We build machines for small and medium metal shops and sell them from a catalogue. Customers who weld frames and brackets in batches want a six-axis welding robot arm, delivered on its own pedestal, that they can place and anchor themselves.

1. It carries 12 kg at the tool flange, with the load's centre up to 140 mm in front of the flange face.
2. It reaches at least 1.3 m from its upright axis to the flange face, and turns at least 300 degrees about that axis.
3. The axes that swing the whole arm reach 120 degrees a second, and the wrist axes 300, so that little time is lost between seams.
4. It comes back to a taught point within ±0.1 mm.
5. Our torches fit a flange to ISO 9409-1-63 with six M6 threads. Their hose is 25 mm across and must be guided on the arm.
6. Our controller has six servo drives in a separate cabinet. It connects through one plug near the arm's foot. If the power fails, the loaded arm must stay up.
7. It works in grinding dust and splashes: IP54.
8. The arm's foot stands 650 to 850 mm above the floor, on a floor plate of at most 650 mm square. Arm and pedestal together weigh at most 300 kg.
9. A truck with forks 125 mm wide and 45 mm thick can lift the complete machine, and a strap can be tied to it.
10. We plan 120 a year, at a factory cost of at most 16,000 euros without the cabinet.
11. We are a machine shop. Our mill takes nothing taller than 500 mm, and we can pay for only one mould.

# The design

**What 12 kg does to each joint**

The load's centre lies 140 mm in front of the flange. I put the flange 165 mm from the wrist's tilt axis, so J5 holds 12 × 9.81 × 0.305 = 36 N m, and about 39 with the wrist's own weight. For the reach I take 185 mm from the upright axis to the shoulder, 540 to the elbow and 610 to the wrist. That makes 1,335 mm to the wrist centre and 1,500 to the flange.

Stretched out, the payload's lever about the shoulder is 1.455 m, or 171 N m. I estimate the links, with their drives, at 5 kg for the wrist, 10.5 for the forearm, 18 for the elbow and 16.5 for the upper arm. They add 58, 102, 95 and 40 N m, so J2 holds about 470 N m. The same sum about the elbow gives about 190 N m.

**Where the motors go**

A parallel link could keep the J3 motor and reducer down at the shoulder. They weigh 8.2 kg, so the gain is 8.2 × 9.81 × 0.54 = 43 N m out of 470. For that I would pay with a rod, its bearings and a narrower range. A 600 N m reducer at J2 carries the load without it, so J3 sits in the elbow.

The upper arm could be a fork round the shoulder. Its second cheek would run just where the 198 mm long J2 motor stands out. I carry the arm on one side and let the J2 and J3 motors stand out on the other, coaxial with their reducers.

At J1 a motor on the axis would be simplest, but it blocks the way for the cables, which would then hang outside in the spatter. The motor stands 106 mm beside the axis and drives a hollow reducer through 22 and 84 teeth.

The wrist motors could sit behind the elbow and drive through concentric shafts, but these would fill the J4 bore. Laid across the fork, about 143 mm behind the tilt axis, both motors weigh 2.5 kg and cost J3 about 11 N m. Short motors are needed: the fork is 164 mm wide, and these are 126 and 128 long.

**Drives, axis by axis**

All six are servos with spring-applied brakes. Cycloidal reducers carry the three large axes and strain wave units the wrist, because ±0.1 mm leaves little room for backlash.

- J1: 33 × 84/22 = 126 to 1. The stretched arm has about 70 kg m²; at 4.5 rad/s² that asks 315 N m, against 490 rated.
- J2: 121 to 1, about 470 N m against 600 rated. The 2 kW motor gives 6.4 N m, or 770 before losses. The brake holds 6 × 121 = 726 N m.
- J3: 126 to 1, about 190 against 245. The brake holds 277.
- J4: 80 to 1, 39 against 63. The brake holds 104.
- J5: 100 to 1 behind a 25 to 24 belt, 39 against 52. The brake holds 125.
- J6: 50 to 1 behind a 20 to 24 belt and a mitre pair, 16 rated. A load 100 mm beside the axis asks 12. The brake holds 30.

The weakest member is the J4 bearing, which allows 258 N m of tilt. At rest it sees 87 N m from the payload and 51 from forearm and wrist, 138 in all. If J2 ramps at 4.5 rad/s² this becomes 222, and with J1 ramping too, 243. So the controller limits both axes to 4.5 rad/s² when the arm is stretched and loaded, and to less when J3 moves too, in safety stops as well. J1 then needs 0.6 s to reach full speed. A larger J4 unit would lift that limit, but its weight would hang on J2 and J3. A mains failure calls for it all the same. The J1 brake holds 6 × 126 = 756 N m and can stop the arm at 756/70 = 10.8 rad/s², which raises J1's share of the tilt from 99 to 237 N m. With 251 from a falling J2 that makes √(251² + 237²) = 345, past the 258 that the bearing allows. Drawn in, it is worse: with the upper arm upright and the forearm level, about 25 kg m² are left, and J1 stops at 756/25 = 30 rad/s². The payload, 1.10 m from the upright axis and 0.74 from the bearing, then gives 12 × 30 × 1.10 × 0.74 = 293 N m, and forearm and wrist about 110 more.

**Six castings**

At 120 a year, die-casting tools would never pay, and milling hollow links from solid would waste both metal and hours. The cost aim settles it: base, turret, upper arm, elbow, forearm and wrist body are sand castings, milled only at seats and faces. This asks for draft, 3 mm of stock on machined faces and cores with firm prints. Walls are 7 mm in upper arm and elbow. The base is ductile iron, since its mass loads no axis; the moving links are A356.

The upper arm is a hollow beam with the conduit inside. Its tunnel opens above both hubs, and the side walls thicken there from 7 to 16 mm. I estimate 35 MPa of stress amplitude at the mouths, still to be tested.

The one mould goes to the wrist cover. It is symmetrical, so one shape fits both cheeks, 240 a year. The elbow's four covers all differ, so they are printed in nylon. Flat covers and thin plates are laser-cut, and rings and shafts are turned.

**A pedestal taller than the mill**

The base needs a flat, reamed and tapped seat 750 mm above the floor, and the mill takes 500. So the top plate is first welded to a 130 mm neck of the column's pipe, and that piece, about 150 mm high, is machined. Only then is the neck butt-welded to the column. The pipe is 324 mm across. The foot plate is 560 mm square, with anchors on a 480 mm square.

The fork pockets are box tubes screwed to the base, 168 × 67 mm inside. Half of 255 kg acts about 106 mm outside the screws: 1,250 N × 106 mm = 132 N m. Four M8 screws, in pairs 22 mm apart, take this with 3 kN each in shear. One pocket has a post with a window for the strap. That pocket stands in the J2 motor's way and comes off before the arm works.

**Cables that twist**

The harness starts at one connector on the base, is held by a clip, lies in a slack loop over the pedestal's closed top and rises through a 52 mm bore. With 0.9 m free, J1 twists it by 170/0.9 = 189 degrees a metre; the cable is rated for 360. The four wrist leads pass the J4 bore with 0.53 m free, which makes 340 degrees a metre. That is close to the limit, so they must be plugged in untwisted, with J4 at zero, and their life at that twist must be tested. A guide with a 30 mm bore on the elbow leads the torch hose.

**Stops, assembly and service**

At full speed J1 carries 0.5 × 70 × 2.62² = 240 J. A soft steel pin of 18 mm folds and takes it, and is then replaced. But its 9 to 13 kN, 131 mm from the axis, stop the stretched arm at 17 to 24 rad/s². That tilts J4 with about 370 to 535 N m, and with more when the arm is drawn in, so the larger unit must stand this hit too. J2 and J3 meet jacketed steel pins, and J5 rubber pads. J4 and J6 have no stops and rely on the controller.

Pilots centre the reducers, and one diamond pin clocks each of their joints. The base and turret are joined round the J1 reducer, then come the J2 drive and the upper arm. Elbow and wrist are built on the bench. The J4 belt is reached through a hatch, and the wrist leads part at a connector in the elbow, so the harness up to there stays in place when the forearm comes off. The foam gasket round the J4 motor must be renewed whenever that motor is loosened.

**Check against the brief**

1. Payload: not met until J4 has the larger unit. At rest every reducer is within its rated torque, and under the ramp limit within its peak; J4 tilt is then at 243 of 258 N m. If the mains fail while J2 lowers the arm, I estimate 251 N m there; with J1 at speed too it is about 345 stretched out and over 400 drawn in, past the 258, and J3 can add to that. This stop is still to be tested, on the larger unit.
2. Reach and turn: met, 1,500 mm and 340 degrees. The controller must keep the links off each other and the pedestal.
3. Speed: met, at least 150 degrees a second for J1 to J3 and 375 for the wrist. At their top speeds of 375 and 600, J5 and J6 run at their motors' limit of 6,000 rpm, with no reserve.
4. Repeatability: to be tested. I expect 0.05 to 0.08 mm.
5. Flange and hose: met, with six M6 on a 63 mm circle and the 30 mm guide for a 25 mm hose.
6. One plug: met. Standing without power: met at rest by the brake figures above, but after a mains failure at speed not until J4 has the larger unit.
7. IP54: to be tested. The covers go on with liquid gasket, but the 2 mm gap under the turret is open, and the well below it drains into the room of harness and battery board. Before release the gap needs a seal, or the drains a way outside.
8. Height, plate and mass: met, with 750 mm, 560 mm and an estimated 255 kg.
9. Forks: met, 168 × 67 mm for 125 × 45. Strap: it can be tied through a 50 mm window, but the pull that post and screws bear is yet to be worked out.
10. Cost: not costed; drives, castings and hours must be priced against the 16,000 euros. Sand castings, one shared cover, printed covers and the same motor on J1 and J2 serve it.
11. Mill and mould: met, by the separate neck and the single cover. The tallest piece on the mill is the base on its side, 467 mm across its feet.

Open points:
- The model that follows still has the J4 bearing of 258 N m. Before release it needs one that stands the hardest brake stop of J1, J2 and J3 together, stretched out or drawn in, and a hit on the J1 pin, loads yet to be worked out. The elbow's mouth and the J4 hub must grow with it, and J2 and J3 must be summed again with its weight.

design.py (build123d, millimetres) builds the pieces and their assembly, and ends with product, the parts list, where each made piece names the folder of its shop programs. Its other words: bodies: what moves as one, the first standing still; joins: how the copies of a body hold; joints: a tree, each at 0 in the pose drawn; flexible: thin and springy; couples: gears, screws, belts and cables; cables: drawn only; order: each copy with the way it comes from, and how far; show: about six seconds of the product at work; stands: false if it is held, hung or bolted down; mounted: what a wall, door or bench holds; carries: the load of its use; yearly: how many are made in a year; spec: the ratings, loads, sizes and flows of such a product; drives: what moves each axis; tools: tool points with their payload. Part 1 of 5:

FILE: design.py
"""Six-axis welding arm for 12 kg, on its pedestal, with the forklift pockets still on."""

import math
from bisect import bisect
from functools import cache
from itertools import accumulate
from typing import NamedTuple

from build123d import *


X, Y, Z = Vector(1, 0, 0), Vector(0, 1, 0), Vector(0, 0, 1)
CUT, KEEP = Mode.SUBTRACT, Mode.INTERSECT
PITCH = {3: 0.5, 4: 0.7, 5: 0.8, 6: 1, 8: 1.25, 10: 1.5, 16: 2}
TAP_DRILL = {3: 2.5, 4: 3.3, 5: 4.2, 6: 5, 8: 6.8, 10: 8.5, 16: 14}
CLEARANCE = {3: 3.4, 4: 4.5, 5: 5.5, 6: 6.6, 8: 9, 10: 11, 16: 17.5}
COUNTERBORE = {3: 6.5, 4: 8, 5: 10, 6: 11, 8: 15, 10: 18, 16: 27}
HEAD = {3: (5.5, 2.5), 4: (7, 3), 5: (8.5, 4), 6: (10, 5), 8: (13, 6), 10: (16, 8), 16: (24, 14)}  # ISO 4762: across, key


class Screws(NamedTuple):
    """A set of socket screws. Their thread starts at z = 0 of a seat, their heads bear at z = grip."""

    size: int
    length: int
    grip: float
    points: tuple

    @property
    def thread(self):
        return math.ceil(2 * (self.length - self.grip) + 3 * PITCH[self.size]) / 2

    @property
    def drilled(self):
        return math.ceil(self.thread + 1.5 * PITCH[self.size])


class Pins(NamedTuple):
    """Dowels that clock a joint. They reach from z = low to z = high of the seat of its screws, and are fast below it (side -1) or above it (1)."""

    d: int
    low: float
    high: float
    points: tuple
    side: int = -1

    @property
    def shank(self):
        return self.high if self.side > 0 else -self.low

    @property
    def head(self):
        return self.high - self.low - self.shank


class Motor(NamedTuple):
    """An AC servo: square frame, length of the body and of its encoder, pilot, flange, shaft, key, power, top speed, brake in N m, power lead and mass."""

    name: str
    frame: int
    body: int
    encoder: int
    pilot: int
    pilot_h: float
    flange: int
    pcd: int
    screw: int
    shaft: int
    shaft_l: int
    key: int
    watts: int
    rpm: int
    brake: float
    lead: int
    grams: int


class Reducer(NamedTuple):
    """A reducer with its main bearing: its flange stands on z = 0, the body reaches depth below, the output face lies at out, the input at -end."""

    od: int
    flange: int
    body: int
    depth: float
    output: int
    out: int
    shaft: int
    bore: int
    end: float
    grams: int


def ring(pcd, count, start=0.0):
    return tuple((pcd / 2 * math.cos(a), pcd / 2 * math.sin(a)) for a in (math.radians(start + 360 * k / count) for k in range(count)))


def grid(a, b):
    return ((a / 2, b / 2), (-a / 2, b / 2), (-a / 2, -b / 2), (a / 2, -b / 2))


def seat(origin, normal, x=None):
    return Plane(origin, x_dir=x or (Y if abs(normal.X) > 0.99 else X), z_dir=normal)


def radial(angle, radius, z):
    """A seat on the side of an upright barrel; its x runs round the barrel, its y up."""
    out = X.rotate(Axis.Z, angle)
    return Plane(out * radius + Z * z, x_dir=Z.cross(out), z_dir=out)


def back(plane):
    return Plane(plane.origin, x_dir=plane.x_dir, z_dir=-plane.z_dir)


def swung(plane, angle):
    return Plane(plane.location * Rot(0, 0, angle))


def spigot(d):
    return d - (FIT if d <= 100 else LARGE_FIT)


# ---- Skeleton. Each link has a frame of its own; the arm points along -x, the motors stand out toward -y.
PEDESTAL_H = 750
SHOULDER_X, SHOULDER_Z = -185, 360
UPPER_ARM_L, ELBOW_RISE, FOREARM_L, WRIST_L = 540, 15, 610, 165
POSE = {"J1": -6, "J2": 72, "J3": -67, "J4": 22, "J5": 9, "J6": 0}
TRAVEL = {"J1": (-170, 170), "J2": (-155, 90), "J3": (-70, 150), "J4": (-180, 180), "J5": (-130, 130), "J6": (-360, 360)}
BASE = Pos(0, 0, PEDESTAL_H)
TURRET = BASE * Rot(0, 0, POSE["J1"])
ARM = TURRET * Pos(SHOULDER_X, 0, SHOULDER_Z) * Rot(0, POSE["J2"], 0)
ELBOW = ARM * Pos(0, 0, UPPER_ARM_L) * Rot(0, POSE["J3"], 0)
FORE = ELBOW * Pos(-FOREARM_L, 0, ELBOW_RISE) * Rot(POSE["J4"], 0, 0)
WRIST = FORE * Rot(0, POSE["J5"], 0)
TOOL = WRIST * Rot(POSE["J6"], 0, 0)
STOCK = 3  # machining allowance of the castings
DRAFT = math.tan(math.radians(1.2))
FIT, LARGE_FIT = 0.03, 0.08  # play of a pilot, taken off the spigot; the second above 100 mm, and at the forearm's root
PRESS, BEARING_PRESS, BOND = 0.06, 0.01, 0.05  # interference of a plastic bush and of a bearing; gap for retaining compound
SEAM = 0.6  # play of a printed cover
DIAMOND_LANDS = {4: 0.8, 5: 1, 6: 1.2, 8: 1.6, 10: 2.5}  # of the diamond pins, by diameter; they bear 0.06 of error in their hole's distance
PLATE_BREAK, EDGE_BREAK = 1, 0.4  # chamfer on the plasma-cut edges of the pedestal, and what is taken off the rims of milled faces
LEAD, CENTRE_HOLE = 0.5, 2.6  # lead-in chamfer, and depth of a 60 degree centre
MARK_W, MARK_DEPTH = 3.175, 2  # at the zero of an axis, a blade enters a slot in each of its two links
FACE_GROOVES = {2.5: (3.175, 2), 1.5: (2.381, 1.15)}  # width and depth, by the cord of the O-ring
CLIP_W, CLIP_WALL, CLIP_LEGS, CLIP_REACH = 15, 2.8, 2.2, 9  # rubber-lined P-clips: band, loop, both legs, and from the bundle to the screw
CLIP_SCREW = Screws(6, 12, CLIP_LEGS, ((0, 0),))

# ---- Bought drives. J4 and J5 have the catalogue sizes of the hollow strain wave units 25 and 20; the others are sized after units of their torque
MOTOR_130 = Motor("130", 130, 146, 52, 110, 6, 13, 145, 8, 22, 57, 6, 2000, 5000, 6, 13, 9500)
MOTOR_80 = Motor("80", 80, 180, 25, 70, 3, 10, 90, 6, 19, 35, 6, 1000, 6000, 2.2, 8, 4400)
MOTOR_60 = Motor("60", 60, 175, 25, 50, 3, 8, 70, 5, 14, 30, 5, 400, 6000, 1.3, 7, 2200)
MOTOR_60_SHORT = Motor("60 short", 60, 104, 22, 50, 3, 8, 70, 5, 14, 30, 5, 400, 6000, 1.3, 7, 1600)
MOTOR_40 = Motor("40", 40, 106, 22, 30, 2.5, 5, 46, 4, 8, 25, 3, 150, 6000, 0.5, 6, 900)
ROUND_SOCKETS, SOCKET_THREAD, SOCKET_OUT, ENCODER_CAP, PLUG_L = (-73, -173), 28, 80, 88, 74  # power and encoder, on the 130 mm motor
FLAT_PLUG, ENCODER_LEAD, STRAIGHT_PLUGS = (12, 14), 5, ((0, -56, X), (0, -96, X))  # on the smaller ones
FLAT_PLUGS = {MOTOR_80: ((0, -37, Z), (-11, -192, -Y)), MOTOR_60: ((-8, -160, Z), (8, -178, Z)), MOTOR_60_SHORT: STRAIGHT_PLUGS, MOTOR_40: STRAIGHT_PLUGS}  # where power and encoder lead leave: aside, along, way
SOCKET_BLOCK, TERMINAL_BOX = (22, 9, -200, -184), (24, 11, -153, -98)  # on the side of the 80 mm motor: wide, high, from, to
END_SHIELD, END_SEAM, TIE_BOLTS, CAP_BOLTS = 14, 0.6, ring(128, 4, 58), {MOTOR_80: ring(72, 4, 62), MOTOR_60: ring(52, 4, 62)}  # at the motors' rear ends
J1_UNIT = Reducer(222, 20, 182, 16, 150, 50, 84, 64, 27, 13000)
J2_UNIT = Reducer(190, 18, 160, 32, 135, 39, 38, 22, 90, 9500)
J3_UNIT = Reducer(133, 14, 113, 16, 94, 30, 32, 19, 30, 3800)
J4_UNIT = Reducer(115, 9, 90, 27.5, 76, 21, 42, 29, 33.5, 2050)
J5_UNIT = Reducer(95, 8, 74, 25.5, 62, 19, 34, 21, 31.5, 1400)
J6_UNIT = Reducer(88, 7, 66, 28.5, 54, 20, 32, 12, 35.5, 950)
GAP = 0.9  # between the parts of a unit, on the diameter
MOTOR_CORDS, UNIT_CORD = {MOTOR_130: 2, MOTOR_80: 1}, 2  # O-rings in the pilots
UNIT_GROOVES = {J1_UNIT: -8, J2_UNIT: -8, J3_UNIT: -8, J6_UNIT: -23.5}  # that of J6 lies beyond its collar, in the wrist's bore
SET_SCREW, SOCKET_DEPTH = (4, 6), 6
RATIO = {"J1": 33, "J2": 121, "J3": 126, "J4": 80, "J5": 100, "J6": 50}

# ---- Pedestal and forklift pockets
COLUMN_D, COLUMN_WALL, PLATE_T, TOP_PLATE_D = 323.85, 6.35, 19.05, 540
TOP_T, TOP_MIDDLE_D, TOP_HOLE_D, TOP_HOLES = 17.5, 320, 6.6, ring(280, 8, 22.5)  # the top is faced after welding, all but its middle; the holes hold it on the mill and vent the column
STUB_L = 130  # a neck of the column's pipe is welded to the top first, so that the two fit the mill; the butt weld under it is ground flush
COLUMN_L = PEDESTAL_H - TOP_T - STUB_L - PLATE_T
FOOT_PLATE, FOOT_CORNER, ANCHOR_HOLES, ANCHOR_D = 560, 40, grid(480, 480), 30
POCKET_W, POCKET_H, POCKET_WALL, POCKET_L, POCKET_R, POCKET_CORNER = 177.8, 76.2, 4.76, 200, 298, 9
POCKET_Z, POCKET_NOTCH = 64, (104, 30, 36)  # the notch clears the foot: along, across, high
RIB_T, RIB_FACE, RIB_BORDER, RIB_TAIL, RIB_TOE, RIB_SOLE, RIB_PLAY = 7.94, 36, 15.5, 117, 60, 28, 0.2
POST_W, POST_D, POST_WALL, POST_H, POST_R, POST_WINDOW, POST_CORNER = 88.9, 38.1, 3, 180, 268, 50, 5
POST_SEAT = seat((0, -POST_R, POCKET_Z + POCKET_H / 2), Z, Y)

# ---- Base
BASE_R, BASE_H, BASE_WALL, BASE_LIP, BASE_LIP_H = 178, 145, 10, 3, 16
FOOT_R, FOOT_W, FOOT_H, FOOT_RIB, FOOT_RIB_H = 233, 94, 20, 12, 112
WELL_R, DECK_TOP, DECK_UNDER, DECK_SPOT, ROOF = 120, 123, 104, 142, 133
FOOT_SCREWS = Screws(16, 35, 18, ring(424, 4))
FOOT_PINS = Pins(10, -12, 10, ((218, 24), (-218, 24)))  # both to one side, so that the base goes on one way only
ROUND_PIN, DIAMOND_AT = FOOT_PINS._replace(points=FOOT_PINS.points[:1]), FOOT_PINS.points[1]  # the second is a diamond pin
RIB_GAP_R, RIB_BOLT_R, RIB_BOLT_Z = 180, 192, 51
RIB_SEATS = tuple(seat((way * RIB_FACE, side * RIB_BOLT_R, RIB_BOLT_Z), X * way, Z) for side in (-1, 1) for way in (-1, 1))
RIB_SCREWS = Screws(8, 16, 8, ((-11, 0), (11, 0)))
EARTH_SEAT, EARTH_BOSS, EARTH_SCREW = radial(233, 179, 38), (22, 50), Screws(8, 10, 0, ((0, 0),))
PLATE_HOLES_SEAT, PLATE_HOLES, PLATE_HOLES_DEPTH = radial(305, 179, 0), Screws(5, 8, 0, ((0, 21), (0, 114))), 16  # for a cable holder
HOLDER_PLUGS = Screws(PLATE_HOLES.size, 6, -5, PLATE_HOLES.points)  # sunk in those holes, they keep the base shut until a holder is fitted
PANEL_T = 3.04
PANEL_SEAT, PANEL, PANEL_WINDOW = radial(33, 182, 80), (66, 124), (38, 86)
PANEL_SCREWS = Screws(4, 12, PANEL_T, grid(54, 112))
SOCKET_T = 5
SOCKET_SCREWS = Screws(4, 16, PANEL_T + SOCKET_T, grid(32, 103))  # through the plate into the base
SOCKET_CUTOUT, SOCKET_FLANGE, HOOD, HOOD_SEAM, HOOD_TOP = (35, 82), (43, 113), (43, 93.5), 22, 68  # heavy-duty connector, housing size 16B
BATTERY_SEAT, BATTERY_COVER, BATTERY_WINDOW = radial(135, 180, 74), (60, 112), (44, 86)
BATTERY_SCREWS = Screws(4, 12, PANEL_T, grid(44, 100))
BOARD, BOARD_CORNER, BOARD_T, STANDOFF_D, STANDOFF_H = (40, 80), 2, 1.6, 4.2, 10
CELL_AT, CELL_PEG_D, CELL_PEGS = (-5, 28), 2.64, ((6, -2.75), (-6, -49.23))  # AA holder
BOARD_SCREWS = Screws(3, 8, BOARD_T, grid(31, 71))
BUFFER_D, BUFFER_H, BUFFER_KEY, BUFFER = 26, 22, 10, Screws(16, 20, 0, ((0, 0),))  # the stop pins of J2 and J3
BUFFER_BOSS, BUFFER_ROOT = 36, 36  # across, and how deep under the pin
DRAIN_D, DRAINS = 6.6, ring(214, 8, 22.5)  # in the floor of the well
STOP_PIN_R, STOP_PIN_D, STOP_PIN_H, STOP_PIN_ROOT = 131, 18, 52, 28  # the J1 stop, of mild steel, under the turret's skirt: free length and length in its hole
STOP_PIN_SEAT, STOP_PIN_ROOM, STOP_PIN_WALL = seat((STOP_PIN_R, 0, BASE_H - 25), Z, Y), (48, 21), 8  # it stands in a slot, where it can fold either way

# ---- J1 and turret
J1_SEAT = seat((0, 0, 170), -Z)
J1_OUTPUT = J1_SEAT.offset(J1_UNIT.out)
J1_CASE_SCREWS, J1_CASE_PIN = Screws(8, 40, J1_UNIT.flange, ring(204, 8, 22.5)), Pins(8, -10, 10, ring(204, 1))
J1_OUTPUT_SCREWS, J1_OUTPUT_PIN = Screws(10, 30, J1_OUTPUT.origin.Z - DECK_UNDER, ring(118, 9)), Pins(8, -8, 8, ring(118, 1, 20), 1)
TUBE_D, TUBE_BORE, TUBE_FLANGE, TUBE_FLANGE_T, TUBE_TOP = 60, 52, 90, 5, 246
TUBE_SEAT = seat((0, 0, DECK_UNDER), -Z)
TUBE_GROOVE, TUBE_CORD = (7, 9.65), 2  # with the ring under the output, it keeps the J1 grease out of the base
DECK_RING = (88, 2.5)  # bore and cord
HARNESS = ((13, -3, 13), (11, -13, 6), (13, -3, -13), (11, -13, -6), (22, 9, 0))  # the cables in the tube: diameter, x, y
HARNESS_D, HARNESS_CLIP_SEAT, HARNESS_CLIP_BOSS = 40, seat((0, 93, DECK_UNDER), -Z, -Y), 22  # the only hold on the cables between connector and turret
TUBE_SCREWS = Screws(4, 12, TUBE_FLANGE_T, ring(77, 3, 20))
GEAR_MODULE, GEAR_TEETH, PINION_TEETH, GEAR_FACE, GEAR_WEB, GEAR_DISH = 2, 84, 22, 20, 10, 146
GEAR_SEAT = back(J1_SEAT).offset(J1_UNIT.end)
GEAR_RECESS, BACKLASH = 2, 0.06
GEAR_SCREWS = Screws(5, 16, GEAR_WEB - GEAR_RECESS, ring(74, 6))
PINION_HUB, PINION_FACE, SHAFT_SHOULDER, WASHER_D, WASHER_T = 34, 23, 8, 25.4, 3.04
PINION_SCREW = Screws(6, 16, WASHER_T, ((0, 0),))
TURRET_R, TURRET_FOOT, TURRET_DECK, TURRET_WALL = 158, 147, 243, 10
CHAMBER_TOP, RING_R, PINION_ROOM, PINION_FLOOR = 222, 116, 54, 184
SEAL_OD, SEAL_W, SEAL_ROOM, TUBE_PASS = 80, 8, 92, 64
J1_MOTOR = seat((0, -GEAR_MODULE * (GEAR_TEETH + PINION_TEETH) / 2, 253), -Z)
MOTOR_PAD, MOTOR_PAD_FOOT, MOTOR_PAD_ROOT = 132, 204, 160
MOTOR_130_SCREWS = Screws(8, 30, MOTOR_130.flange, ring(MOTOR_130.pcd, 4, 45))
DRUM_R, DRUM_FRONT, DRUM_REAR, DRUM_RECESS, DRUM_WALL = 115, -46, 87, 202, 12
GUSSET_T, GUSSET_SLOPE, NECK_X = 24, 38, -72
FRONT_PAD_R, FRONT_PAD_W, FRONT_PAD_TOP, REAR_PAD_R, REAR_PAD_W, REAR_PAD_TOP = 162, 24, 197, 161, 32, 210
DOG_W, DOG_WAIST, DOG_FOOT, DOG_INNER_R = 46, 22, 158, 114  # meets the J1 stop pin square on
J1_FLANGE_ROOM = J1_UNIT.od + 3
J1_MARK = (TURRET_R - 12, BASE_R, 180)  # radii and angle
CONDUIT_D, CONDUIT_CLIP_SEAT = 29, radial(73, TURRET_R, 219)
GREASE_PLUG, GREASE_WAY = Screws(10, 12, 1, ((0, 0),)), 62
OUTLET_PLUG, OUTLET_WAY = Screws(6, 10, 1, ((0, 0),)), 27  # taken out while grease is pumped in
J1_PLUG_SEAT = seat((22, J1_MOTOR.origin.Y - MOTOR_PAD / 2 + 2, 215), -Y)
J2_PLUG_SEAT, J2_PLUG_LAND, J2_PLUG_WAY = Plane(Pos(SHOULDER_X, 44, SHOULDER_Z) * Rot(0, -98, 0) * Pos(0, 0, DRUM_R - 3.5)), (36, 66), 16
BOX_T, BOX_BEND, BOX_Y, BOX_FRONT, BOX_REAR, BOX_FOOT = 1.9, 2, (-37, 59), -44, 104, 22
BOX_TOP, BOX_SLOPE = 404, 40
BOX_SCREWS = Screws(5, 12, BOX_T, tuple((x, sum(BOX_Y) / 2 + y) for x in (BOX_FRONT - BOX_FOOT + 9, BOX_REAR + BOX_FOOT - 9) for y in (-32, 32)))
BOX_BLIND, BOX_THROUGH = (BOX_SCREWS._replace(points=BOX_SCREWS.points[k:k + 2]) for k in (0, 2))  # the first two lie over the gear chamber
BOX_ROOF = Plane(Pos(BOX_FRONT, sum(BOX_Y) / 2, BOX_TOP) * Rot(0, BOX_SLOPE, 0))
GLAND_D, GLAND_H, ROOF_PLAY, GLANDS = 20, 27, 0.4, ((32, -22), (32, 22), (78, -22), (78, 22))
FITTING_D, FITTING_AT, FITTING_RISE, FITTING_REACH, FITTING_H, GLAND_PITCH = 32, (140, 0), 36, 46, 24, 1.5

# ---- J2 and upper arm
J2_MOTOR = seat((SHOULDER_X, -28, SHOULDER_Z), Y, -Z)
OUTLET_SEATS = (seat((75, -44, TURRET_DECK - 1), Z), seat((SHOULDER_X + 74, J2_MOTOR.origin.Y, SHOULDER_Z + 44), -Y))  # that of J2 lies behind its motor, three quarters up the reducer, and sets the level
J2_MOTOR_WALL, J2_SEAT_T, J2_FLANGE_ROOM, J2_SHAFT_ROOM = 26, 26, 194, 84
J2_SEAT = seat((SHOULDER_X, 73, SHOULDER_Z), Y)
J2_CASE_SCREWS, J2_CASE_PIN = Screws(8, 35, J2_UNIT.flange, ring(175, 16)), Pins(8, -10, 10, ring(175, 1, 11.25))
DRAW_BOLT = Screws(6, 20, 8, ((0, 0),))  # holds a reducer's input gear on its motor
ARM_FACE, ARM_INNER, ARM_OUTER, ARM_CROWN, ARM_WALL = J2_SEAT.origin.Y + J2_UNIT.out, 115, 152, 202, 7
HUB_R, HUB_SKIRT, HUB_WELL, HUB_WEB, SKIRT_BORE = 104, 89, 166, 20, 180
HEAD_R, HEAD_WELL, HEAD_WEB, PILOT_DEPTH = 79, 120, 18, 2
J2_OUTPUT, J3_OUTPUT = seat((0, ARM_FACE, 0), Y), seat((0, ARM_FACE, UPPER_ARM_L), Y)
DISC_T, HUB_DISC_D, HEAD_DISC_D = 4.76, 132, 90  # steel discs under the screws' heads; they also shut the grease in
WEB_RING = (48, 2.5)  # in both faces of each web
J2_OUTPUT_SCREWS, J2_OUTPUT_PIN = Screws(10, 40, HUB_WEB + DISC_T, ring(108, 12)), Pins(8, -10, 10, ring(108, 1, 15), 1)
J3_OUTPUT_SCREWS, J3_OUTPUT_PIN = Screws(8, 35, HEAD_WEB + DISC_T, ring(68, 9)), Pins(6, -8, 8, ring(68, 1, 20), 1)
WEBS = ((J2_OUTPUT, HUB_WEB), (J3_OUTPUT, HEAD_WEB))
J2_INLET_SEAT, J3_INLET_SEAT = J2_OUTPUT.offset(J2_OUTPUT_SCREWS.grip), J3_OUTPUT.offset(J3_OUTPUT_SCREWS.grip)  # under the caps
INLET_PLUG = Screws(6, 6, 1, ((0, 0),))
J2_MARK, J3_MARK = (J2_FLANGE_ROOM / 2 - 2, DRUM_R + 2, 180), (64, HEAD_R + 2, 270)
DIMPLE_D, TOOLING_D, TOOLING_HOLES = 44, 6.6, ring(26, 6)  # in the middle of each web
CAP_T, HUB_CAP_D, HEAD_CAP_D = 1.9, 200, 152
HUB_CAP_SCREWS, HEAD_CAP_SCREWS = Screws(4, 10, CAP_T, ring(186, 4, 45)), Screws(4, 10, CAP_T, ring(139, 4, 45))
BEAM = ((40, 94), (115, 90), (190, 82), (300, 80), (430, 78), (524, 75.5))  # along the arm, half its width
TUNNEL, TUNNEL_ROOT = (114, 446), 40  # its mouths, and the radius with which their sides run out toward the hubs
MOUTH_WALL, MOUTH_L = 16, 20  # the side walls thicken toward both mouths
STOP_R, STOP_SPAN, STOP_T, STOP_SEAT_Y = (120, 160), (-28, 28), 22, 114
STOP_SCREWS = Screws(10, 25, 10, tuple(ring(276, 1, 90 + a)[0] for a in (-10, 10)))
STOP_PINS = Pins(6, -12, 12, tuple(ring(292, 1, 90 + a)[0] for a in (-21, 21)))
STOP_PIN_HOLE = STOP_PINS.d + 0.1  # in the block: it is pushed over both dowels, and they bear when it is hit
ELBOW_STOP_R, ELBOW_STOP_SPAN, ELBOW_STOP_T = (97, 124), (170, 242), 14
ELBOW_STOP_SCREWS = Screws(8, 16, 5, tuple(ring(220, 1, a - 90)[0] for a in (2, 17, 32)))
J2_BUFFER_SEATS = tuple(Plane(Pos(SHOULDER_X, DRUM_REAR, SHOULDER_Z) * Rot(0, a, 0) * Pos(0, 0, 138) * Rot(-90, 0, 0)) for a in (125.5, -190.5))  # folded and forward

# ---- Elbow; rows are x, y0, y1, z0, z1, fullness above and below, widest line
EGG_FRONT, EGG_WALL, EGG_EYE, EGG_TAIL = -212, 7, 90, (114, "dome")
EGG = tuple((x, -a, a, low, high, n, ELBOW_RISE) for x, a, low, high, n in (
    (EGG_FRONT - STOCK, 69, -54, 84, (2, 2)), (-180, 82, -74, 108, (2.3, 2.3)), (-143, 90, -86, 130, (2.7, 2.5)), (-105, 94, -94, 143, (3, 2.6)),
    (-60, 95, -98, 145, (3, 2.6)), (94, 92, -98, 143, (2.9, 2.6))))
BELLY = Plane(Pos(0, 0, -77.5) * Rot(0, 185, 0))
BELLY_WINDOW, BELLY_WINDOW_X, BELLY_WALL, PAN_BOTTOM, PAN_WALL = (124, 48), 70, 9, -98, 3
PAN_DEPTH, PAN_LEAN, PAN_RAKE = 32, 5, 36
PAN_LIP = 20  # the pan's tail overhangs the egg's flat, and a lip reaches in to seal on it
PAN = ((-10, 0, 36), (34, -18, 38), (100, -18, 38), (166, 0, 30), (100, 18, 38), (34, 18, 38))
PAN_SCREWS, PAN_REAR_SCREW = Screws(4, 40, PAN_DEPTH, ((90, -44), (90, 44), (150, 0))), Screws(4, 12, 4, ((-26, 0),))  # the heads of the first stand proud
J3_SEAT = seat((0, ARM_FACE - J3_UNIT.out, 0), Y)
J3_MOTOR = seat((0, 48, 0), Y, -X)
J3_ADAPTER_SEAT = seat((0, 60, 0), Y)
J3_OUTLET_SEAT = seat((-12, J3_MOTOR.origin.Y, 46.5), -Y)  # over the motor, behind its collar
J3_SLEEVE_D = 162  # ties the ring to the shell all round
J3_ADAPTER_D, J3_SPIGOT, J3_SHROUD, J3_SHROUD_BORE, J3_RING_D, J3_RING_Y, J3_SHAFT_ROOM = 146, 110, 108, 136, 140, 45.5, 44
J3_CASE_SCREWS = Screws(5, 45, J3_SEAT.origin.Y + J3_UNIT.flange - J3_ADAPTER_SEAT.origin.Y, ring(123, 12, 15))
J3_CASE_PIN = Pins(5, -7, 28, ring(123, 1))
MOTOR_80_SCREWS = Screws(6, 20, MOTOR_80.flange, ring(MOTOR_80.pcd, 4, 45))
COLLAR_SEAT, COLLAR_D, COLLAR_PASS, COLLAR_WALL, COLLAR_LINING, COLLAR_RING = seat((0, -58, 0), -Y), 126, 108, 4, 2.5, 11  # the motor's flange passes
COLLAR_SCREWS, COLLAR_LEAD_AT = Screws(3, 10, COLLAR_WALL, ring(115, 2, 90)), (-35, -33)
J4_SEAT = seat((-174, 0, ELBOW_RISE), -X, Z)
J4_MOUTH, J4_WALL, J4_HUB_T, ROOT_PILOT = 130, 16, 18, 100
J4_CASE_SCREWS, J4_CASE_PIN = Screws(4, 16, J4_UNIT.flange, ring(102, 12)), Pins(4, -5, 5, ring(102, 1, 15))
J4_OUTPUT_SCREWS, J4_OUTPUT_PIN = Screws(4, 12, 7, ring(57, 12)), Pins(4, -5, 5, ring(57, 1, 15), 1)
J4_MARK = (62, 72)  # radii; it lies on top
J4_INPUT_SCREWS = Screws(3, 16, 12.5, ring(35.5, 6))
BELT_PITCH, BELT_W, PULLEY_FACE, PULLEY_RIM, PULLEY_HUB_L = 5, 9, 11, 1.5, 8  # HTD 5M
PULLEY_DISC = 1.2  # the rim of a driven pulley, whose recess centres it on its shaft
BELT_CORD, BELT_BACK, BELT_TOOTH, GROOVE_W, GROOVE_DEPTH = 0.57, 1.17, ((0.6, 1.9), (1.1, 1.6), (1.45, 0.9), (1.6, 0)), 3.3, 2.15
J4_BELT, J5_BELT, J6_BELT = (63, 30, 30), (83, 24, 25), (80, 24, 20)  # teeth of belt, driven and driving pulley
J4_MOTOR_X, CRADLE_T, CRADLE_L, CRADLE_H, CRADLE_W, SHELF_Z, SHELF_T = -105, 12.7, 152.4, 76.2, 88, 53, 10
CRADLE_SHOULDER, CRADLE_CROWN, CRADLE_TOP = 100, 64, 129  # the upright narrows under the egg's roof
NOTCH_X, NOTCH_W, NOTCH_R, NOTCH_LINING = -12, 90, 12, 2.2
CRADLE_END = J4_MOTOR_X - CRADLE_T + CRADLE_L
NOTCH_SEAT, NOTCH_SCREWS = seat((CRADLE_END, 0, SHELF_Z + 7.5), X), Screws(4, 10, 3, ((-24, 0), (24, 0)))
DUCT_H, DUCT_END = 33, 88  # on the far side of the J4 motor the liner covers its plugs and leads
GASKET_T, GASKET_W, GASKET_WEB, GASKET_CORNER, GASKET_SQUEEZE = 4, 5, 3, 10, 1  # closed-cell EPDM round the J4 motor; its web is squeezed on the cradle, and the liner bears on its face
MOTOR_60_SCREWS = Screws(5, 25, MOTOR_60.flange + CRADLE_T, ring(MOTOR_60.pcd, 4, 45))  # through slots in the cradle, into the nut plate
NUT_PLATE_T, NUT_PLATE_BORE, NUT_PLATE_CORNER = 3.04, 42, 5
JACK_SCREW = Screws(5, 16, 0, ((J4_MOTOR_X + MOTOR_60.flange / 2, 0),))  # lifts the motor, and so tightens the belt
CRADLE_SCREWS = Screws(6, 16, 6.5, tuple((x, y) for x in (6, 26) for y in (-36, 36)))  # sunk, so that the liner slides on over them
BREAK_SEAT, BREAK, BREAK_LUGS = seat((-78, -20, SHELF_Z), -Z), (34, 22, 22), (52, 10)  # the wrist's leads part here, under the cradle: one half, and its lugs
BREAK_SCREWS, BREAK_HOLES = Screws(3, 10, 3, ((-21.5, -11), (21.5, -11))), grid(15, 10)
HATCH_SEAT, HATCH, HATCH_WINDOW, HATCH_WINDOW_X = Plane(Pos(-146, 0, 111) * Rot(0, -30, 0)), (76, 90), (44, 58), 12
HATCH_SCREWS, HATCH_PROUD = Screws(4, 14, 7, grid(60, 75)), 2
MOUNT_SEAT, MOUNT_BOSS = seat((-64, 0, 144), Z), 16
MOUNT_SCREWS = Screws(6, 10, 0, grid(66, 90))
SIDE_SEAT, SIDE_PAD, SIDE_PAD_TAIL = seat((-122, 88, 70), Y), (72, 60), 30
SIDE_FITTING_AT, BRACKET_T, BRACKET_REACH, BRACKET_H, BRACKET_X, BRACKET_TOE, BRACKET_CORNER = (12, -4), 3.04, 98, 72, -44, -16, 14
BRACKET_SEAT = swung(Plane(SIDE_SEAT.location * Pos(-5, -25)), -25)  # it leans, so that a 25 mm hose runs straight from the guide over the conduit and the arm to the wire feeder
ARM_LEADS = tuple(d for motor in (MOTOR_80, MOTOR_60, MOTOR_40, MOTOR_60_SHORT) for d in (motor.lead, ENCODER_LEAD))  # power and encoder of J3, J4, J6 and J5
LEAD_HOLES = tuple(ring(26 - d, 8, 22.5)[-k] for k, d in enumerate(ARM_LEADS))  # in the slit insert of the conduit's gland
BRACKET_SCREWS = Screws(5, 12, BRACKET_T, ((-26, 0), (-26, 28)))
BRACKET_HOLE, BRACKET_HOLE_AT, GUIDE_AT, GUIDE_RISE, GUIDE_D, GUIDE_BORE, GUIDE_L = 26, 26, 68, 8, 54, 30, 22  # the inner hole only lightens the bracket
GUIDE_SCREWS, GUIDE_PASS = Screws(4, 12, BRACKET_T, ring(42, 4, 45)), GUIDE_BORE + 2  # the bracket's hole is wider than the guide's bore, so that the hose touches no steel
J3_BUFFER_SEATS, J3_BUFFER_WALL = tuple(seat((x, SIDE_SEAT.origin.Y, z), Y) for a in (181, 131.5) for x, z in ring(220, 1, a)), 24  # folded and open
LINER_D, LINER_BORE, LINER_COLLAR, LINER_FLANGE, LINER_FLANGE_T, LINER_L = 27, 23, 32, 44, 3, 88

# ---- Forearm and wrist
FORK_SIDE, FORK_GAP, FORK_CROTCH, FORK_RAKE, FORK_R, TUBE_R, FOREARM_END = 82, 56, 81, 0.66, 63, 52, 373
FORK = ((-FORK_R, 104, FORK_R, 6), (60, 104, 62, 6), (160, 103, 58.5, 6), (180, 97, 57.3, 5.4), (198, 86, 55.5, 3.8), (225, 68, 53.5, 2.8), (250, 56, 52.3, 2.2),
        (275, TUBE_R, TUBE_R, 2), (FOREARM_END + STOCK, TUBE_R, TUBE_R, 2))  # x, half width, half height, fullness
FORK_ROOM = ((70, 66, 53, 6), (160, 66, 51, 6), (190, 65, 49, 4.5), (225, 58, 46.5, 2.8), (250, 49, 45.5, 2.2), (275, 45.5, 45.5, 2), (356, 45.5, 45.5, 2))
FORK_WALL, ROOT_BORE, ROOT_SPIGOT_L, ROOT_D, ROOT_L, ROOT_LAND, ROOT_PASS = 6, 64, 4, 126, 24, 3, 38
FORK_SEAM, FORK_SEAM_DEPTH = FORK[5], 1  # where fork and tube meet
PAD_D, PAD_H, PAD_STUD = 12, 5, Screws(4, 6, 0, ((0, 0),))  # rubber stops of J5, in the crotch
PAD_SEATS = tuple(seat((FORK_CROTCH + FORK_RAKE * 47, 0, way * 47), Vector(-1, 0, way * FORK_RAKE).normalized(), Y) for way in (1, -1))
PLUG_HATCH_SEAT, PLUG_HATCH, PLUG_WINDOW, PLUG_HATCH_WALL = seat((190, 0, -51.5), -Z), (54, 70), (36, 52), 6.5  # the wrist motors are plugged in through it
PLUG_HATCH_SCREWS = Screws(4, 6, CAP_T, grid(44, 60))
ROOT_SEAT = seat((FOREARM_END, 0, 0), X)
ROOT_INNER_SCREWS, ROOT_INNER_PIN = Screws(6, 25, 14, ring(82, 8, 22.5)), Pins(4, -5, 5, ring(82, 1))
ROOT_SCREWS, ROOT_PIN = Screws(5, 20, 11, ring(114, 12, 15)), Pins(4, -5, 5, ring(114, 1))
RAIL_SCREWS = Screws(6, 10, 0, ((0, -18), (0, 18)))
RAIL_SEATS, RAIL_BOSS = (seat((184, 0, 58), Z), seat((266, 0, 53), Z), seat((344, 0, 53), Z)), 14
BLANK_SCREW = Screws(4, 6, 0, ((0, 0),))
BLANK_SEATS, BLANK_WALL = (seat((232, 0, 52), Z), seat((232, 0, -52), -Z), seat((232, -62, 0), -Y), seat((232, 62, 0), Y)), 10
CHEEK_SCREW_SEATS, CHEEK_SCREW = (seat((113, -68, 58), Z), seat((130, -68, -56.5), -Z)), Screws(6, 6, 0, ((0, 0),))
CHEEK = ((0, 0, 60), (160, -17, 38), (160, 17, 38))
COVER = ((0, 0, 0), (12, 0.6, 2), (24, 3.5, 9), (32, 9, 19), (36, 17, 29))  # height, inset all round, inset at the rear
COVER_WALL, COVER_POST = 3, 13
COVER_SCREWS = Screws(3, 10, 4, ((-53.5, 0), (35, -51), (91, -50), (192, 0), (91, 50), (35, 51)))
CHEEK_SEATS = (seat((0, -FORK_SIDE, 0), -Y), seat((0, FORK_SIDE, 0), Y))
J5_SEAT = seat((0, -57, 0), Y)
J5_BOSS_D, J5_BOSS_Y, J5_FLANGE_ROOM = 118, -41, 97
J5_CASE_SCREWS, J5_CASE_PIN = Screws(3, 14, J5_UNIT.flange, ring(84, 12, 15)), Pins(4, -5, 5, ring(84, 1))
J5_WEB, J5_RING, J5_RING_T = 9, (37, 55), 1.9  # a steel ring under the screws' heads
J5_OUTPUT_SCREWS, J5_OUTPUT_PIN = Screws(4, 16, J5_WEB + J5_RING_T, ring(46, 8)), Pins(4, -5, 5, ring(46, 1, 22.5))
J5_FACE_RINGS = ((54, 1.5), (34, 1.5))  # O-rings outside and inside the circle of those screws
J5_GAUGE = Pins(4, -7, 28, ring(112, 1, 200))  # at the zero of J5, a gauge pin passes the far cheek into the wrist
GAUGE_PLUG = Screws(5, 6, -1, J5_GAUGE.points)  # afterwards it shuts that hole, which leads under the cover
J5_INPUT_SCREWS = Screws(3, 16, 12.5, ring(27.5, 6, 7.5))
WRIST_MOTOR_Y, J5_MOTOR_Z, J6_MOTOR_Z, MOTOR_PLAY, BELT_SLACK = 74.5, 19.5, -31.5, 2.5, 3  # the wrist motors lie across the fork, one over the other
MOTOR_PLATE_T, PLATE_MARGIN, WINDOW_DEPTH, PRINT_END, PLUG_WAY = 4.76, 14, 14, 34, (24, 19)  # each plate bears in front of its motor and toward the middle of the cheek
VENTS = tuple((x, y - 4.5) for x, y in grid(24, 11))  # from the motors' room to that of the belts
J5_MOTOR_SCREWS, MOTOR_40_SCREWS = (Screws(motor.screw, length, motor.flange, ring(motor.pcd, 4, 45)) for motor, length in ((MOTOR_60_SHORT, 12), (MOTOR_40, 10)))
J5_PLATE_SCREWS, J6_PLATE_SCREWS = (Screws(4, 12, MOTOR_PLATE_T, points) for points in (((-37, 22), (-29, -37), (23, -37)), ((-27, 15), (-19, -27), (13.5, -27))))  # all clear of the belts
WRIST_R, WRIST_NECK, WRIST_SIDES = 64, -104, (-40, 54)
WRIST_BODY = ((WRIST_NECK - STOCK, -49, 49, 49, 2), (-84, -47, 51, 52.5, 2.2), (-62, -43.5, 55, 56.5, 2.9), (-30, -44, 59, 62, 4), (WRIST_R, -45, 61, WRIST_R, 5))
WRIST_ROOM, WRIST_WEB, WRIST_FLATS = (106, -29, 40), (-66, -52), (-64, -70)
SUPPORT_BEARING, SUPPORT_Y, SUPPORT_LIP = (80, 100, 10), 60, 95
TRUNNION_SPIGOT, TRUNNION_NOSE, TRUNNION_NOSE_Y, TRUNNION_LIP, TRUNNION_END = 56, 32, 29, 85, 76
TRUNNION_SEAT = seat((0, WRIST_SIDES[1], 0), Y)
TRUNNION_SCREWS, TRUNNION_GROOVE, TRUNNION_CORD = Screws(4, 20, 12, ring(68, 6)), (46, 48.65), 2
SHAFT_BEARING, CROSS_BEARINGS, CROSS_COLLAR, CROSS_LIP, CROSS_END = (10, 22, 6), (32, 58), 12.7, 19, 101
CLIP_SLOT, BORE_GROOVE, SHAFT_GROOVE = 1.1, 23, 16.2  # DIN 472 22 x 1 and DIN 471 17 x 1
CROSS_SEAL = (10, 22, 7)  # keeps the gears' grease off the belt
BEVEL_MODULE, BEVEL_TEETH, BEVEL_FACE, BEVEL_BACK, BEVEL_HUB, SHAFT_TIP = 1.5, 20, 6, 28, 24, 12
KEY_W, KEY_L, KEY_FLOOR, KEY_ROOF = 3, 10, 3.2, 6.4  # DIN 6885 A 3 x 3 x 10; from the axis to the keyway's floor in the shaft and to its roof in the hub
SHIM = (10, 16, 0.5)  # DIN 988; behind each mitre gear, chosen at assembly for a backlash of 0.05 to 0.1
GEAR_PLUG, NECK_PLUG = (16, 1.5, 10, 8), (8, 1, 8, 4)  # DIN 906 taper plugs: thread, pitch, length and key
GEAR_PLUG_SEATS = (seat((-15, 15, -62), -Z), seat((WRIST_R - 1, 6, 0), X))  # the first looks on the mesh and takes the grease, the second lets it out
J6_BEARING, J6_BEARING_X, J6_LIP, J6_SHOULDER, J6_FLANGE_T = (17, 35, 10), -64, 33, 20, 4
J6_BEARING_FLOOR = WRIST_NECK - J6_BEARING_X - J6_BEARING[2] - 0.5  # the reducer places the shaft; the outer ring slides in its seat, short of the lip
J6_COLLAR_D, J6_COLLAR_L = 95, 18
NECK_SEAT = seat((WRIST_NECK, 0, 0), -X)
J6_SEAT = NECK_SEAT.offset(J6_COLLAR_L)
J6_CASE_SCREWS, J6_CASE_PIN = Screws(4, 35, J6_COLLAR_L + J6_UNIT.flange, ring(78, 8, 22.5)), Pins(4, -5, 23, ring(78, 1))
J6_INPUT_SCREWS = Screws(3, 8, J6_FLANGE_T, ring(26, 6))
J6_OUTPUT_SCREWS, J6_OUTPUT_PIN = Screws(5, 16, 10, ring(29, 6)), Pins(4, -5, 5, ring(44, 1, 30), 1)
COLLAR_MARK, FLANGE_MARK = (45, 50, 270), (38, 43, 270)
FLANGE_D, FLANGE_T, FLANGE_NECK, FLANGE_RECESS, FLANGE_RECESS_H, FLANGE_BORE = 80, 15, 62, 40, 6, 12  # ISO 9409-1-63, with six M6
FLANGE_HOLES, FLANGE_PIN, FLANGE_PIN_D, FLANGE_PIN_DEPTH = Screws(6, 8, 0, ring(63, 6, 30)), ring(63, 1, 0), 6, 8
NECK_PLUG_SEAT, NECK_PLUG_WAY = Plane(Pos(-84, 0, 0) * Rot(155, 0, 0) * Pos(0, 0, 50)), 24  # its thread ends just under it, and a plain hole goes on


# ---- Shapes that many pieces share


def outline(points):
    """A closed wire through (x, y), or (x, y, r) for a round corner."""
    corners = []
    for before, here, after in zip(points[-1:] + points[:-1], points, points[1:] + points[:1]):
        p = Vector(here[:2])
        if len(here) == 2 or not here[2]:
            corners.append((p, None, p))
            continue
        u, v = (Vector(before[:2]) - p).normalized(), (Vector(after[:2]) - p).normalized()
        half = math.radians(u.get_angle(v)) / 2
        leg = here[2] / math.tan(half)
        corners.append((p + u * leg, p + (u + v).normalized() * here[2] * (1 / math.sin(half) - 1), p + v * leg))
    edges = []
    for (a, middle, b), (following, _, _) in zip(corners, corners[1:] + corners[:1]):
        edges += [Edge.make_three_point_arc(a, middle, b)] if middle else []
        edges += [Edge.make_line(b, following)] if (following - b).length > 1e-6 else []
    return Wire(edges)


def around(circles, grow=0.0):
    """The wire that a string takes round circles (x, y, r), listed counter-clockwise."""
    ways = [math.atan2(b[1] - a[1], b[0] - a[0]) - math.acos((a[2] - b[2]) / math.dist(a[:2], b[:2])) for a, b in zip(circles, circles[1:] + circles[:1])]
    on = lambda c, a: Vector(c[0] + (c[2] + grow) * math.cos(a), c[1] + (c[2] + grow) * math.sin(a))
    edges = []
    for c, following, come, go in zip(circles, circles[1:] + circles[:1], ways[-1:] + ways[:-1], ways):
        edges += [Edge.make_three_point_arc(on(c, come), on(c, come + (go - come) % math.tau / 2), on(c, go)), Edge.make_line(on(c, go), on(following, go))]
    return Wire(edges)


def window(a, b, r=0.0, at=(0, 0)):
    return outline([(at[0] + x, at[1] + y, r) for x, y in grid(a, b)])


def strip(points, t, r):
    """The section of a bent sheet, which lies to the left of the points; r is its inner radius."""
    ways = [(Vector(b) - Vector(a)).normalized() for a, b in zip(points, points[1:])]
    under, over = [], []
    for p, come, go in zip(points, ways[:1] + ways, ways + ways[-1:]):
        turn, q = come.cross(go).Z, Vector(p) + Z.cross(come + go) * (t / (1 + come.dot(go)))
        radii = (0, 0) if abs(turn) < 1e-6 else (r + t, r) if turn > 0 else (r, r + t)
        under.append((*p, radii[0]))
        over.append((q.X, q.Y, radii[1]))
    return outline(under + over[::-1])


def circle(d, at=(0, 0)):
    return Wire.make_circle(d / 2, Plane(at))


def slot(length, d, at=(0, 0)):
    return around(((at[0] - length / 2, at[1], d / 2), (at[0] + length / 2, at[1], d / 2)))


def prism(wire, z0, z1, on=Plane.XY):
    return Solid.extrude(Face(wire).moved(on.offset(z0).location), on.z_dir * (z1 - z0))

def rod(d, z0, z1, on=Plane.XY, at=(0, 0)):
    return Solid.make_cylinder(d / 2, abs(z1 - z0), Plane(on.location * Pos(*at, min(z0, z1))))


def block(x0, x1, y0, y1, z0, z1, on=Plane.XY):
    return prism(window(x1 - x0, y1 - y0, 0, ((x0 + x1) / 2, (y0 + y1) / 2)), z0, z1, on)


def hexagon(across, z0, z1, on=Plane.XY):
    return prism(outline(list(ring(across / math.cos(math.pi / 6), 6))), z0, z1, on)


def tapered(levels, on=Plane.XY, ruled=True):
    """A solid through outlines (z, wire)."""
    return Solid.make_loft([wire.moved(on.offset(z).location) for z, wire in levels], ruled)


def turned(profile, on=Plane.XY):
    """A solid of revolution about z from (radius, z), or (radius, z, corner radius)."""
    return Solid.revolve(Face(outline(list(profile))).moved(Plane.XZ.location), 360, Axis.Z).moved(on.location)


def broken(profile):
    """A lathe profile from (diameter, z), or (diameter, z, chamfer)."""
    points = [Vector(p[0] / 2, p[1]) for p in profile]
    out = []
    for given, before, p, after in zip(profile, points[-1:] + points[:-1], points, points[1:] + points[:1]):
        out += [p + (q - p).normalized() * given[2] for q in (before, after)] if len(given) > 2 else [p]
    return [(round(p.X, 4), round(p.Y, 4)) for p in out]


def lathed(profile, on=Plane.XY):
    return turned(broken(profile), on)


def drafted(d, z0, z1, on=Plane.XY):
    """A boss or core print that narrows from z0 to z1."""
    return turned([(0, z0), (d / 2, z0), (d / 2 - abs(z1 - z0) * DRAFT, z1), (0, z1)], on)


def bore(d, z0, z1, on=Plane.XY, points=((0, 0),), lead=0.0):
    """Round holes from z0 up to their mouth at z1."""
    mouth = [(d / 2, z1 - lead), (d / 2 + lead, z1)] if lead else [(d / 2, z1)]
    add([turned([(0, z0), (d / 2, z0), *mouth, (0, z1)], Plane(on.location * Pos(*p))) for p in points], mode=CUT)


def tap(screws, on=Plane.XY, through=0.0, drilled=0.0):
    """Tapped holes below a seat: blind with the drill's point, or through so deep."""
    r, core, drilled = screws.size / 2, TAP_DRILL[screws.size] / 2, drilled or screws.drilled
    end = [(r, -through), (0, -through)] if through else [(r, -screws.thread), (core, -screws.thread), (core, -drilled), (0, -drilled - 0.6 * core)]
    add([turned([(0, 0), (r, 0), *end], Plane(on.location * Pos(*p))) for p in screws.points], mode=CUT)


def clear(screws, on=Plane.XY, sunk=0.0):
    """Clearance holes above a seat, with counterbores so high above the heads' face."""
    bore(CLEARANCE[screws.size], -PILOT_DEPTH, screws.grip, on, screws.points)
    if sunk:
        bore(COUNTERBORE[screws.size], screws.grip, screws.grip + sunk, on, screws.points)


def ream(pins, on=Plane.XY, low=0.0, high=0.0, pointed=False):
    """Holes for dowels: a little deeper than these reach, or through from low or to high; those of the drill jig end in the drill's point."""
    r, floor = pins.d / 2, low or pins.low - 1
    bore(pins.d, floor, high or pins.high + 1, on, pins.points)
    if pointed:
        add([turned([(0, floor), (r, floor), (0, floor - 0.6 * r)], Plane(on.location * Pos(*p))) for p in pins.points], mode=CUT)


def face_groove(o_ring, on):
    """The groove for an O-ring (bore, cord) below a face."""
    wide, deep = FACE_GROOVES[o_ring[1]]
    add(rod(sum(o_ring) + wide, -deep, 0, on) - rod(sum(o_ring) - wide, -deep, 0, on), mode=CUT)


def zero_mark(on, r0, r1, angle):
    """A slot below a face, along a radius."""
    add(prism(slot(r1 - r0, MARK_W, ((r0 + r1) / 2, 0)).rotate(Axis.Z, angle), -MARK_DEPTH, 0, on), mode=CUT)


def section(x, y0, y1, z0, z1, n, mid, slope):
    """The outline across X at x: y0 to y1 wide at height mid, z0 to z1 high; n says how full it is above and below. Both halves lean in by slope, the draft."""
    y, half, edges = (y0 + y1) / 2, (y1 - y0) / 2, []
    for high, power in zip((z1 - mid, z0 - mid), n):
        lean = min(slope * abs(high), 0.6 * half)
        turns = [k * math.pi / 400 for k in range(401)]
        rise = [abs(math.sin(t)) ** (2 / power) if 0 < k < 400 else 0 for k, t in enumerate(turns)]
        fine = [Vector(x, y + (half - lean * r) * math.copysign(abs(math.cos(t)) ** (2 / power), math.cos(t)), mid + high * r) for t, r in zip(turns, rise)]
        run = [0, *accumulate((b - a).length for a, b in zip(fine, fine[1:]))]
        spots = [(bisect(run, s := run[-1] * k / 12) - 1, s) for k in range(1, 12)]
        points = [fine[0], *(fine[i] + (fine[i + 1] - fine[i]) * ((s - run[i]) / (run[i + 1] - run[i])) for i, s in spots), fine[-1]]
        ways = [Vector(0, -lean, way * high).normalized() * (run[-1] / 12) for way in (1, -1)]
        edges.append(Edge.make_spline(points, ways, parameters=list(range(13)), scale=False))
    return Wire(edges)


def rounded(row, depth, how):
    """Rows that close an end over depth, as a "dome" or as a barrel about "y"."""
    x, y0, y1, z0, z1, n, mid = row
    y, out = (y0 + y1) / 2, []
    for f in (0.12, 0.2, 0.3, 0.4, 0.5, 0.6, 0.7, 0.8, 0.87, 0.93, 0.97, 0.99, 1):
        fy = f if how == "dome" else 1
        out.append((x + depth * (1 - math.sqrt(1 - f * f)), y + (y0 - y) * fy, y + (y1 - y) * fy, mid + (z0 - mid) * f, mid + (z1 - mid) * f, n, mid))
    return out


def even(rows):
    """Rows at even steps, on curves that pass through the given ones and never overshoot them."""
    flat = [(*r[:5], *r[5], r[6]) for r in rows]
    steps = [math.hypot(b[0] - a[0], max(abs(v - u) for u, v in zip(a[1:5], b[1:5]))) for a, b in zip(flat, flat[1:])]
    rates = [[(v - u) / h for u, v in zip(a, b)] for a, b, h in zip(flat, flat[1:], steps)]
    slopes = [rates[0], *([2 * p * q / (p + q) if p * q > 0 else 0 for p, q in zip(a, b)] for a, b in zip(rates, rates[1:])), rates[-1]]
    out, count = [], min(max(round(sum(steps) / 15), 20), 40)
    for i in range(count):
        s, k = i * sum(steps) / (count - 1), 0
        while k < len(steps) - 1 and s > steps[k]:
            s, k = s - steps[k], k + 1
        t, h = s / steps[k], steps[k]
        r = [(1 + 2 * t) * (1 - t) ** 2 * a + t * (1 - t) ** 2 * h * p + t * t * (3 - 2 * t) * b + t * t * (t - 1) * h * q for a, b, p, q in zip(flat[k], flat[k + 1], slopes[k], slopes[k + 1])]
        out.append((*r[:5], (r[5], r[6]), r[7]))
    return out


@cache
def flowing(rows, wall=0.0, start=None, end=None, draft=DRAFT):
    """A smooth solid along X through rows (x, y0, y1, z0, z1, n, mid); start and end close it round. With wall: the room inside it."""
    rows = list(rows)
    if wall:
        near = lambda k: (rows[max(k - 1, 0)], rows[min(k + 1, len(rows) - 1)])
        slope = lambda k, i: (near(k)[1][i] - near(k)[0][i]) / (near(k)[1][0] - near(k)[0][0])
        rows = [(r[0], *(r[i] + wall * math.hypot(1, slope(k, i)) * (1 if i % 2 else -1) for i in range(1, 5)), *r[5:]) for k, r in enumerate(rows)]
    for way, how in ((1, start), (-1, end)):
        if how:
            first, *rest = rows[::way]
            rows = (rounded((first[0] + way * wall, *first[1:]), way * (how[0] - wall), how[1]) + rest)[::way]
    rows = even(rows)
    pairs = [(rows[max(k - 1, 0)], rows[min(k + 1, len(rows) - 1)]) for k in range(len(rows))]
    steep = [min(math.hypot(1, max(abs(b[1] - a[1]), abs(b[2] - a[2])) / (b[0] - a[0])), 4) for a, b in pairs]
    return Solid.make_loft([section(*r, draft * s) for r, s in zip(rows, steep)])


def centred(rows):
    return tuple((x, -a, a, -b, b, (n, n), 0) for x, a, b, n in rows)


def belt_span(belt):
    """The distance between the two pulleys of a belt."""
    teeth, big, small = belt
    free, step = BELT_PITCH * (teeth - (big + small) / 2), BELT_PITCH * (big - small) / math.pi
    return (free + math.sqrt(free**2 - 2 * step**2)) / 4


J4_MOTOR = seat((J4_MOTOR_X, 0, ELBOW_RISE + belt_span(J4_BELT)), -X, Z)
J5_LINE, J6_LINE = (math.degrees(math.asin(abs(z) / belt_span(belt))) for z, belt in ((J5_MOTOR_Z, J5_BELT), (J6_MOTOR_Z, J6_BELT)))  # the slopes of the belts
J5_MOTOR = seat((belt_span(J5_BELT) * math.cos(math.radians(J5_LINE)), -WRIST_MOTOR_Y, J5_MOTOR_Z), -Y)
J6_MOTOR = seat((belt_span(J6_BELT) * math.cos(math.radians(J6_LINE)), WRIST_MOTOR_Y, J6_MOTOR_Z), Y)
WRIST_DRIVES = ((J5_MOTOR, MOTOR_60_SHORT, J5_PLATE_SCREWS), (J6_MOTOR, MOTOR_40, J6_PLATE_SCREWS))
J6_TURN = J6_LINE - POSE["J5"]  # sets the grooves of the cross shaft's pulley on the belt's teeth
SHELF = seat((0, 0, SHELF_Z), Z)
NUT_SEAT = J4_MOTOR.offset(CRADLE_T)
DECK = seat((0, 0, TURRET_DECK), Z)
STOP_SEAT, ELBOW_STOP_SEAT = seat((0, STOP_SEAT_Y, 0), -Y), seat((0, STOP_SEAT_Y, UPPER_ARM_L), -Y)
HUB_CAP_SEAT, HEAD_CAP_SEAT = seat((0, ARM_OUTER, 0), Y), seat((0, ARM_OUTER, UPPER_ARM_L), Y)
J5_FLANGE_SEAT = back(J5_SEAT.offset(J5_UNIT.flange))
J5_OUTPUT = J5_SEAT.offset(J5_UNIT.out)
J4_AXIS = seat((FOREARM_L + J4_SEAT.origin.X, 0, 0), -X)  # the J4 seat in the forearm's frame
J4_OUTPUT, J6_OUTPUT = J4_AXIS.offset(J4_UNIT.out), J6_SEAT.offset(J6_UNIT.out)
J4_INPUT, J5_INPUT, J6_INPUT = back(J4_SEAT).offset(J4_UNIT.end), swung(back(J5_SEAT).offset(J5_UNIT.end), J5_LINE), swung(back(J6_SEAT).offset(J6_UNIT.end), J6_TURN)
BOARD_SEAT = back(BATTERY_SEAT.offset(PANEL_T)).offset(STANDOFF_H)
ROOF_TOP = BOX_ROOF.offset(BOX_T)
GUIDE_SEAT = Plane(BRACKET_SEAT.location * Pos(BRACKET_X, -GUIDE_RISE, GUIDE_AT) * Rot(0, 90, 0))


# ---- The six castings: each has its form as moulded, its cores, and the piece as machined


def boss_on_barrel(on, width, top, proud):
    """A flat pad on the base's side, which runs down to the parting."""
    low, flat = -STOCK, Plane(Rot(0, 0, math.degrees(math.atan2(on.z_dir.Y, on.z_dir.X))))
    face, lean, root = on.origin.dot(on.z_dir) + proud, (top - low) * DRAFT, BASE_R - 22
    at = lambda grow: window(face + grow - root, width + 2 * grow, 4, ((face + grow + root) / 2, 0))
    return tapered([(low, at(lean)), (top, at(0))], flat)


def stop_pin_room(grow=0.0):
    return slot(STOP_PIN_ROOM[0], STOP_PIN_ROOM[1] + 2 * grow)


def base_core():
    """The room under the deck, with its print"""
    inner, well, under = BASE_R - BASE_WALL, WELL_R + BASE_WALL, DECK_UNDER - STOCK
    room = turned([(0, -35), (inner - 1, -35), (inner, -STOCK), (inner - BASE_H * DRAFT - 1, ROOF, 8), (well + 1, ROOF, 8), (well, under + 8, 10), (well - 22, under + 8, 8), (DECK_SPOT / 2 + 6, under, 8), (0, under)])
    boss = tapered([(-STOP_PIN_ROOT - 4, slot(4, STOP_PIN_D + 2 * STOP_PIN_WALL)), (-STOP_PIN_WALL, stop_pin_room(STOP_PIN_WALL)), (ROOF + 5 - STOP_PIN_SEAT.origin.Z, stop_pin_room(STOP_PIN_WALL))], STOP_PIN_SEAT)
    return room.cut(boss, drafted(HARNESS_CLIP_BOSS + 1, -12, STOCK - 1, HARNESS_CLIP_SEAT))


@cache
def base_form():
    top, lean, rib_y = BASE_H + STOCK, BASE_H * DRAFT, (FOOT_W - FOOT_RIB) / 2 - 1
    with BuildPart() as base:
        add(turned([(0, -STOCK), (BASE_R + BASE_LIP + 0.5, -STOCK), (BASE_R + BASE_LIP, BASE_LIP_H - 2, 2), (BASE_R - 0.3, BASE_LIP_H + 2, 3), (BASE_R - lean, top, 6), (0, top)]))
        foot = tapered([(-STOCK, window(90, FOOT_W + 1, 6, (FOOT_R - 44.5, 0))), (FOOT_H, window(89, FOOT_W, 5.5, (FOOT_R - 44.5, 0)))])
        ribs = [tapered([(FOOT_H - 1, window(72, FOOT_RIB, 3, (FOOT_R - 38, y))), (FOOT_RIB_H, window(10, FOOT_RIB - 4, 3, (BASE_R - 14, y)))]) for y in (-rib_y, rib_y)]
        with PolarLocations(0, 4):
            add(foot.fuse(*ribs))
        add(boss_on_barrel(PANEL_SEAT, PANEL[0] + 8, top, 1))
        add(boss_on_barrel(BATTERY_SEAT, BATTERY_COVER[0] + 4, BASE_H - 10, 1))
        add(boss_on_barrel(EARTH_SEAT, *EARTH_BOSS, 1.5))
        add(turned([(0, DECK_TOP + STOCK), (WELL_R - 1, DECK_TOP + STOCK, 6), (WELL_R, top), (0, top)]), mode=CUT)
        add(tapered([(0, stop_pin_room(STOP_PIN_WALL - 1.5)), (top - STOP_PIN_SEAT.origin.Z, stop_pin_room(STOP_PIN_WALL - 2.2))], STOP_PIN_SEAT))
    return base.part


def rib_gap():
    """Where the ribs of a forklift pocket lie between those of a foot."""
    return window(2 * RIB_FACE, 120, 6, (0, FOOT_H + 61))


def panel_land():
    return window(PANEL[0] + 2, PANEL[1] + 32, 7, (0, 15))


def clip_land():
    return window(44, HARNESS_CLIP_BOSS + 4, 8, (-4, 0))


def battery_land():
    return window(BATTERY_COVER[0] + 18, BATTERY_COVER[1] + 44, 8, (0, -6))
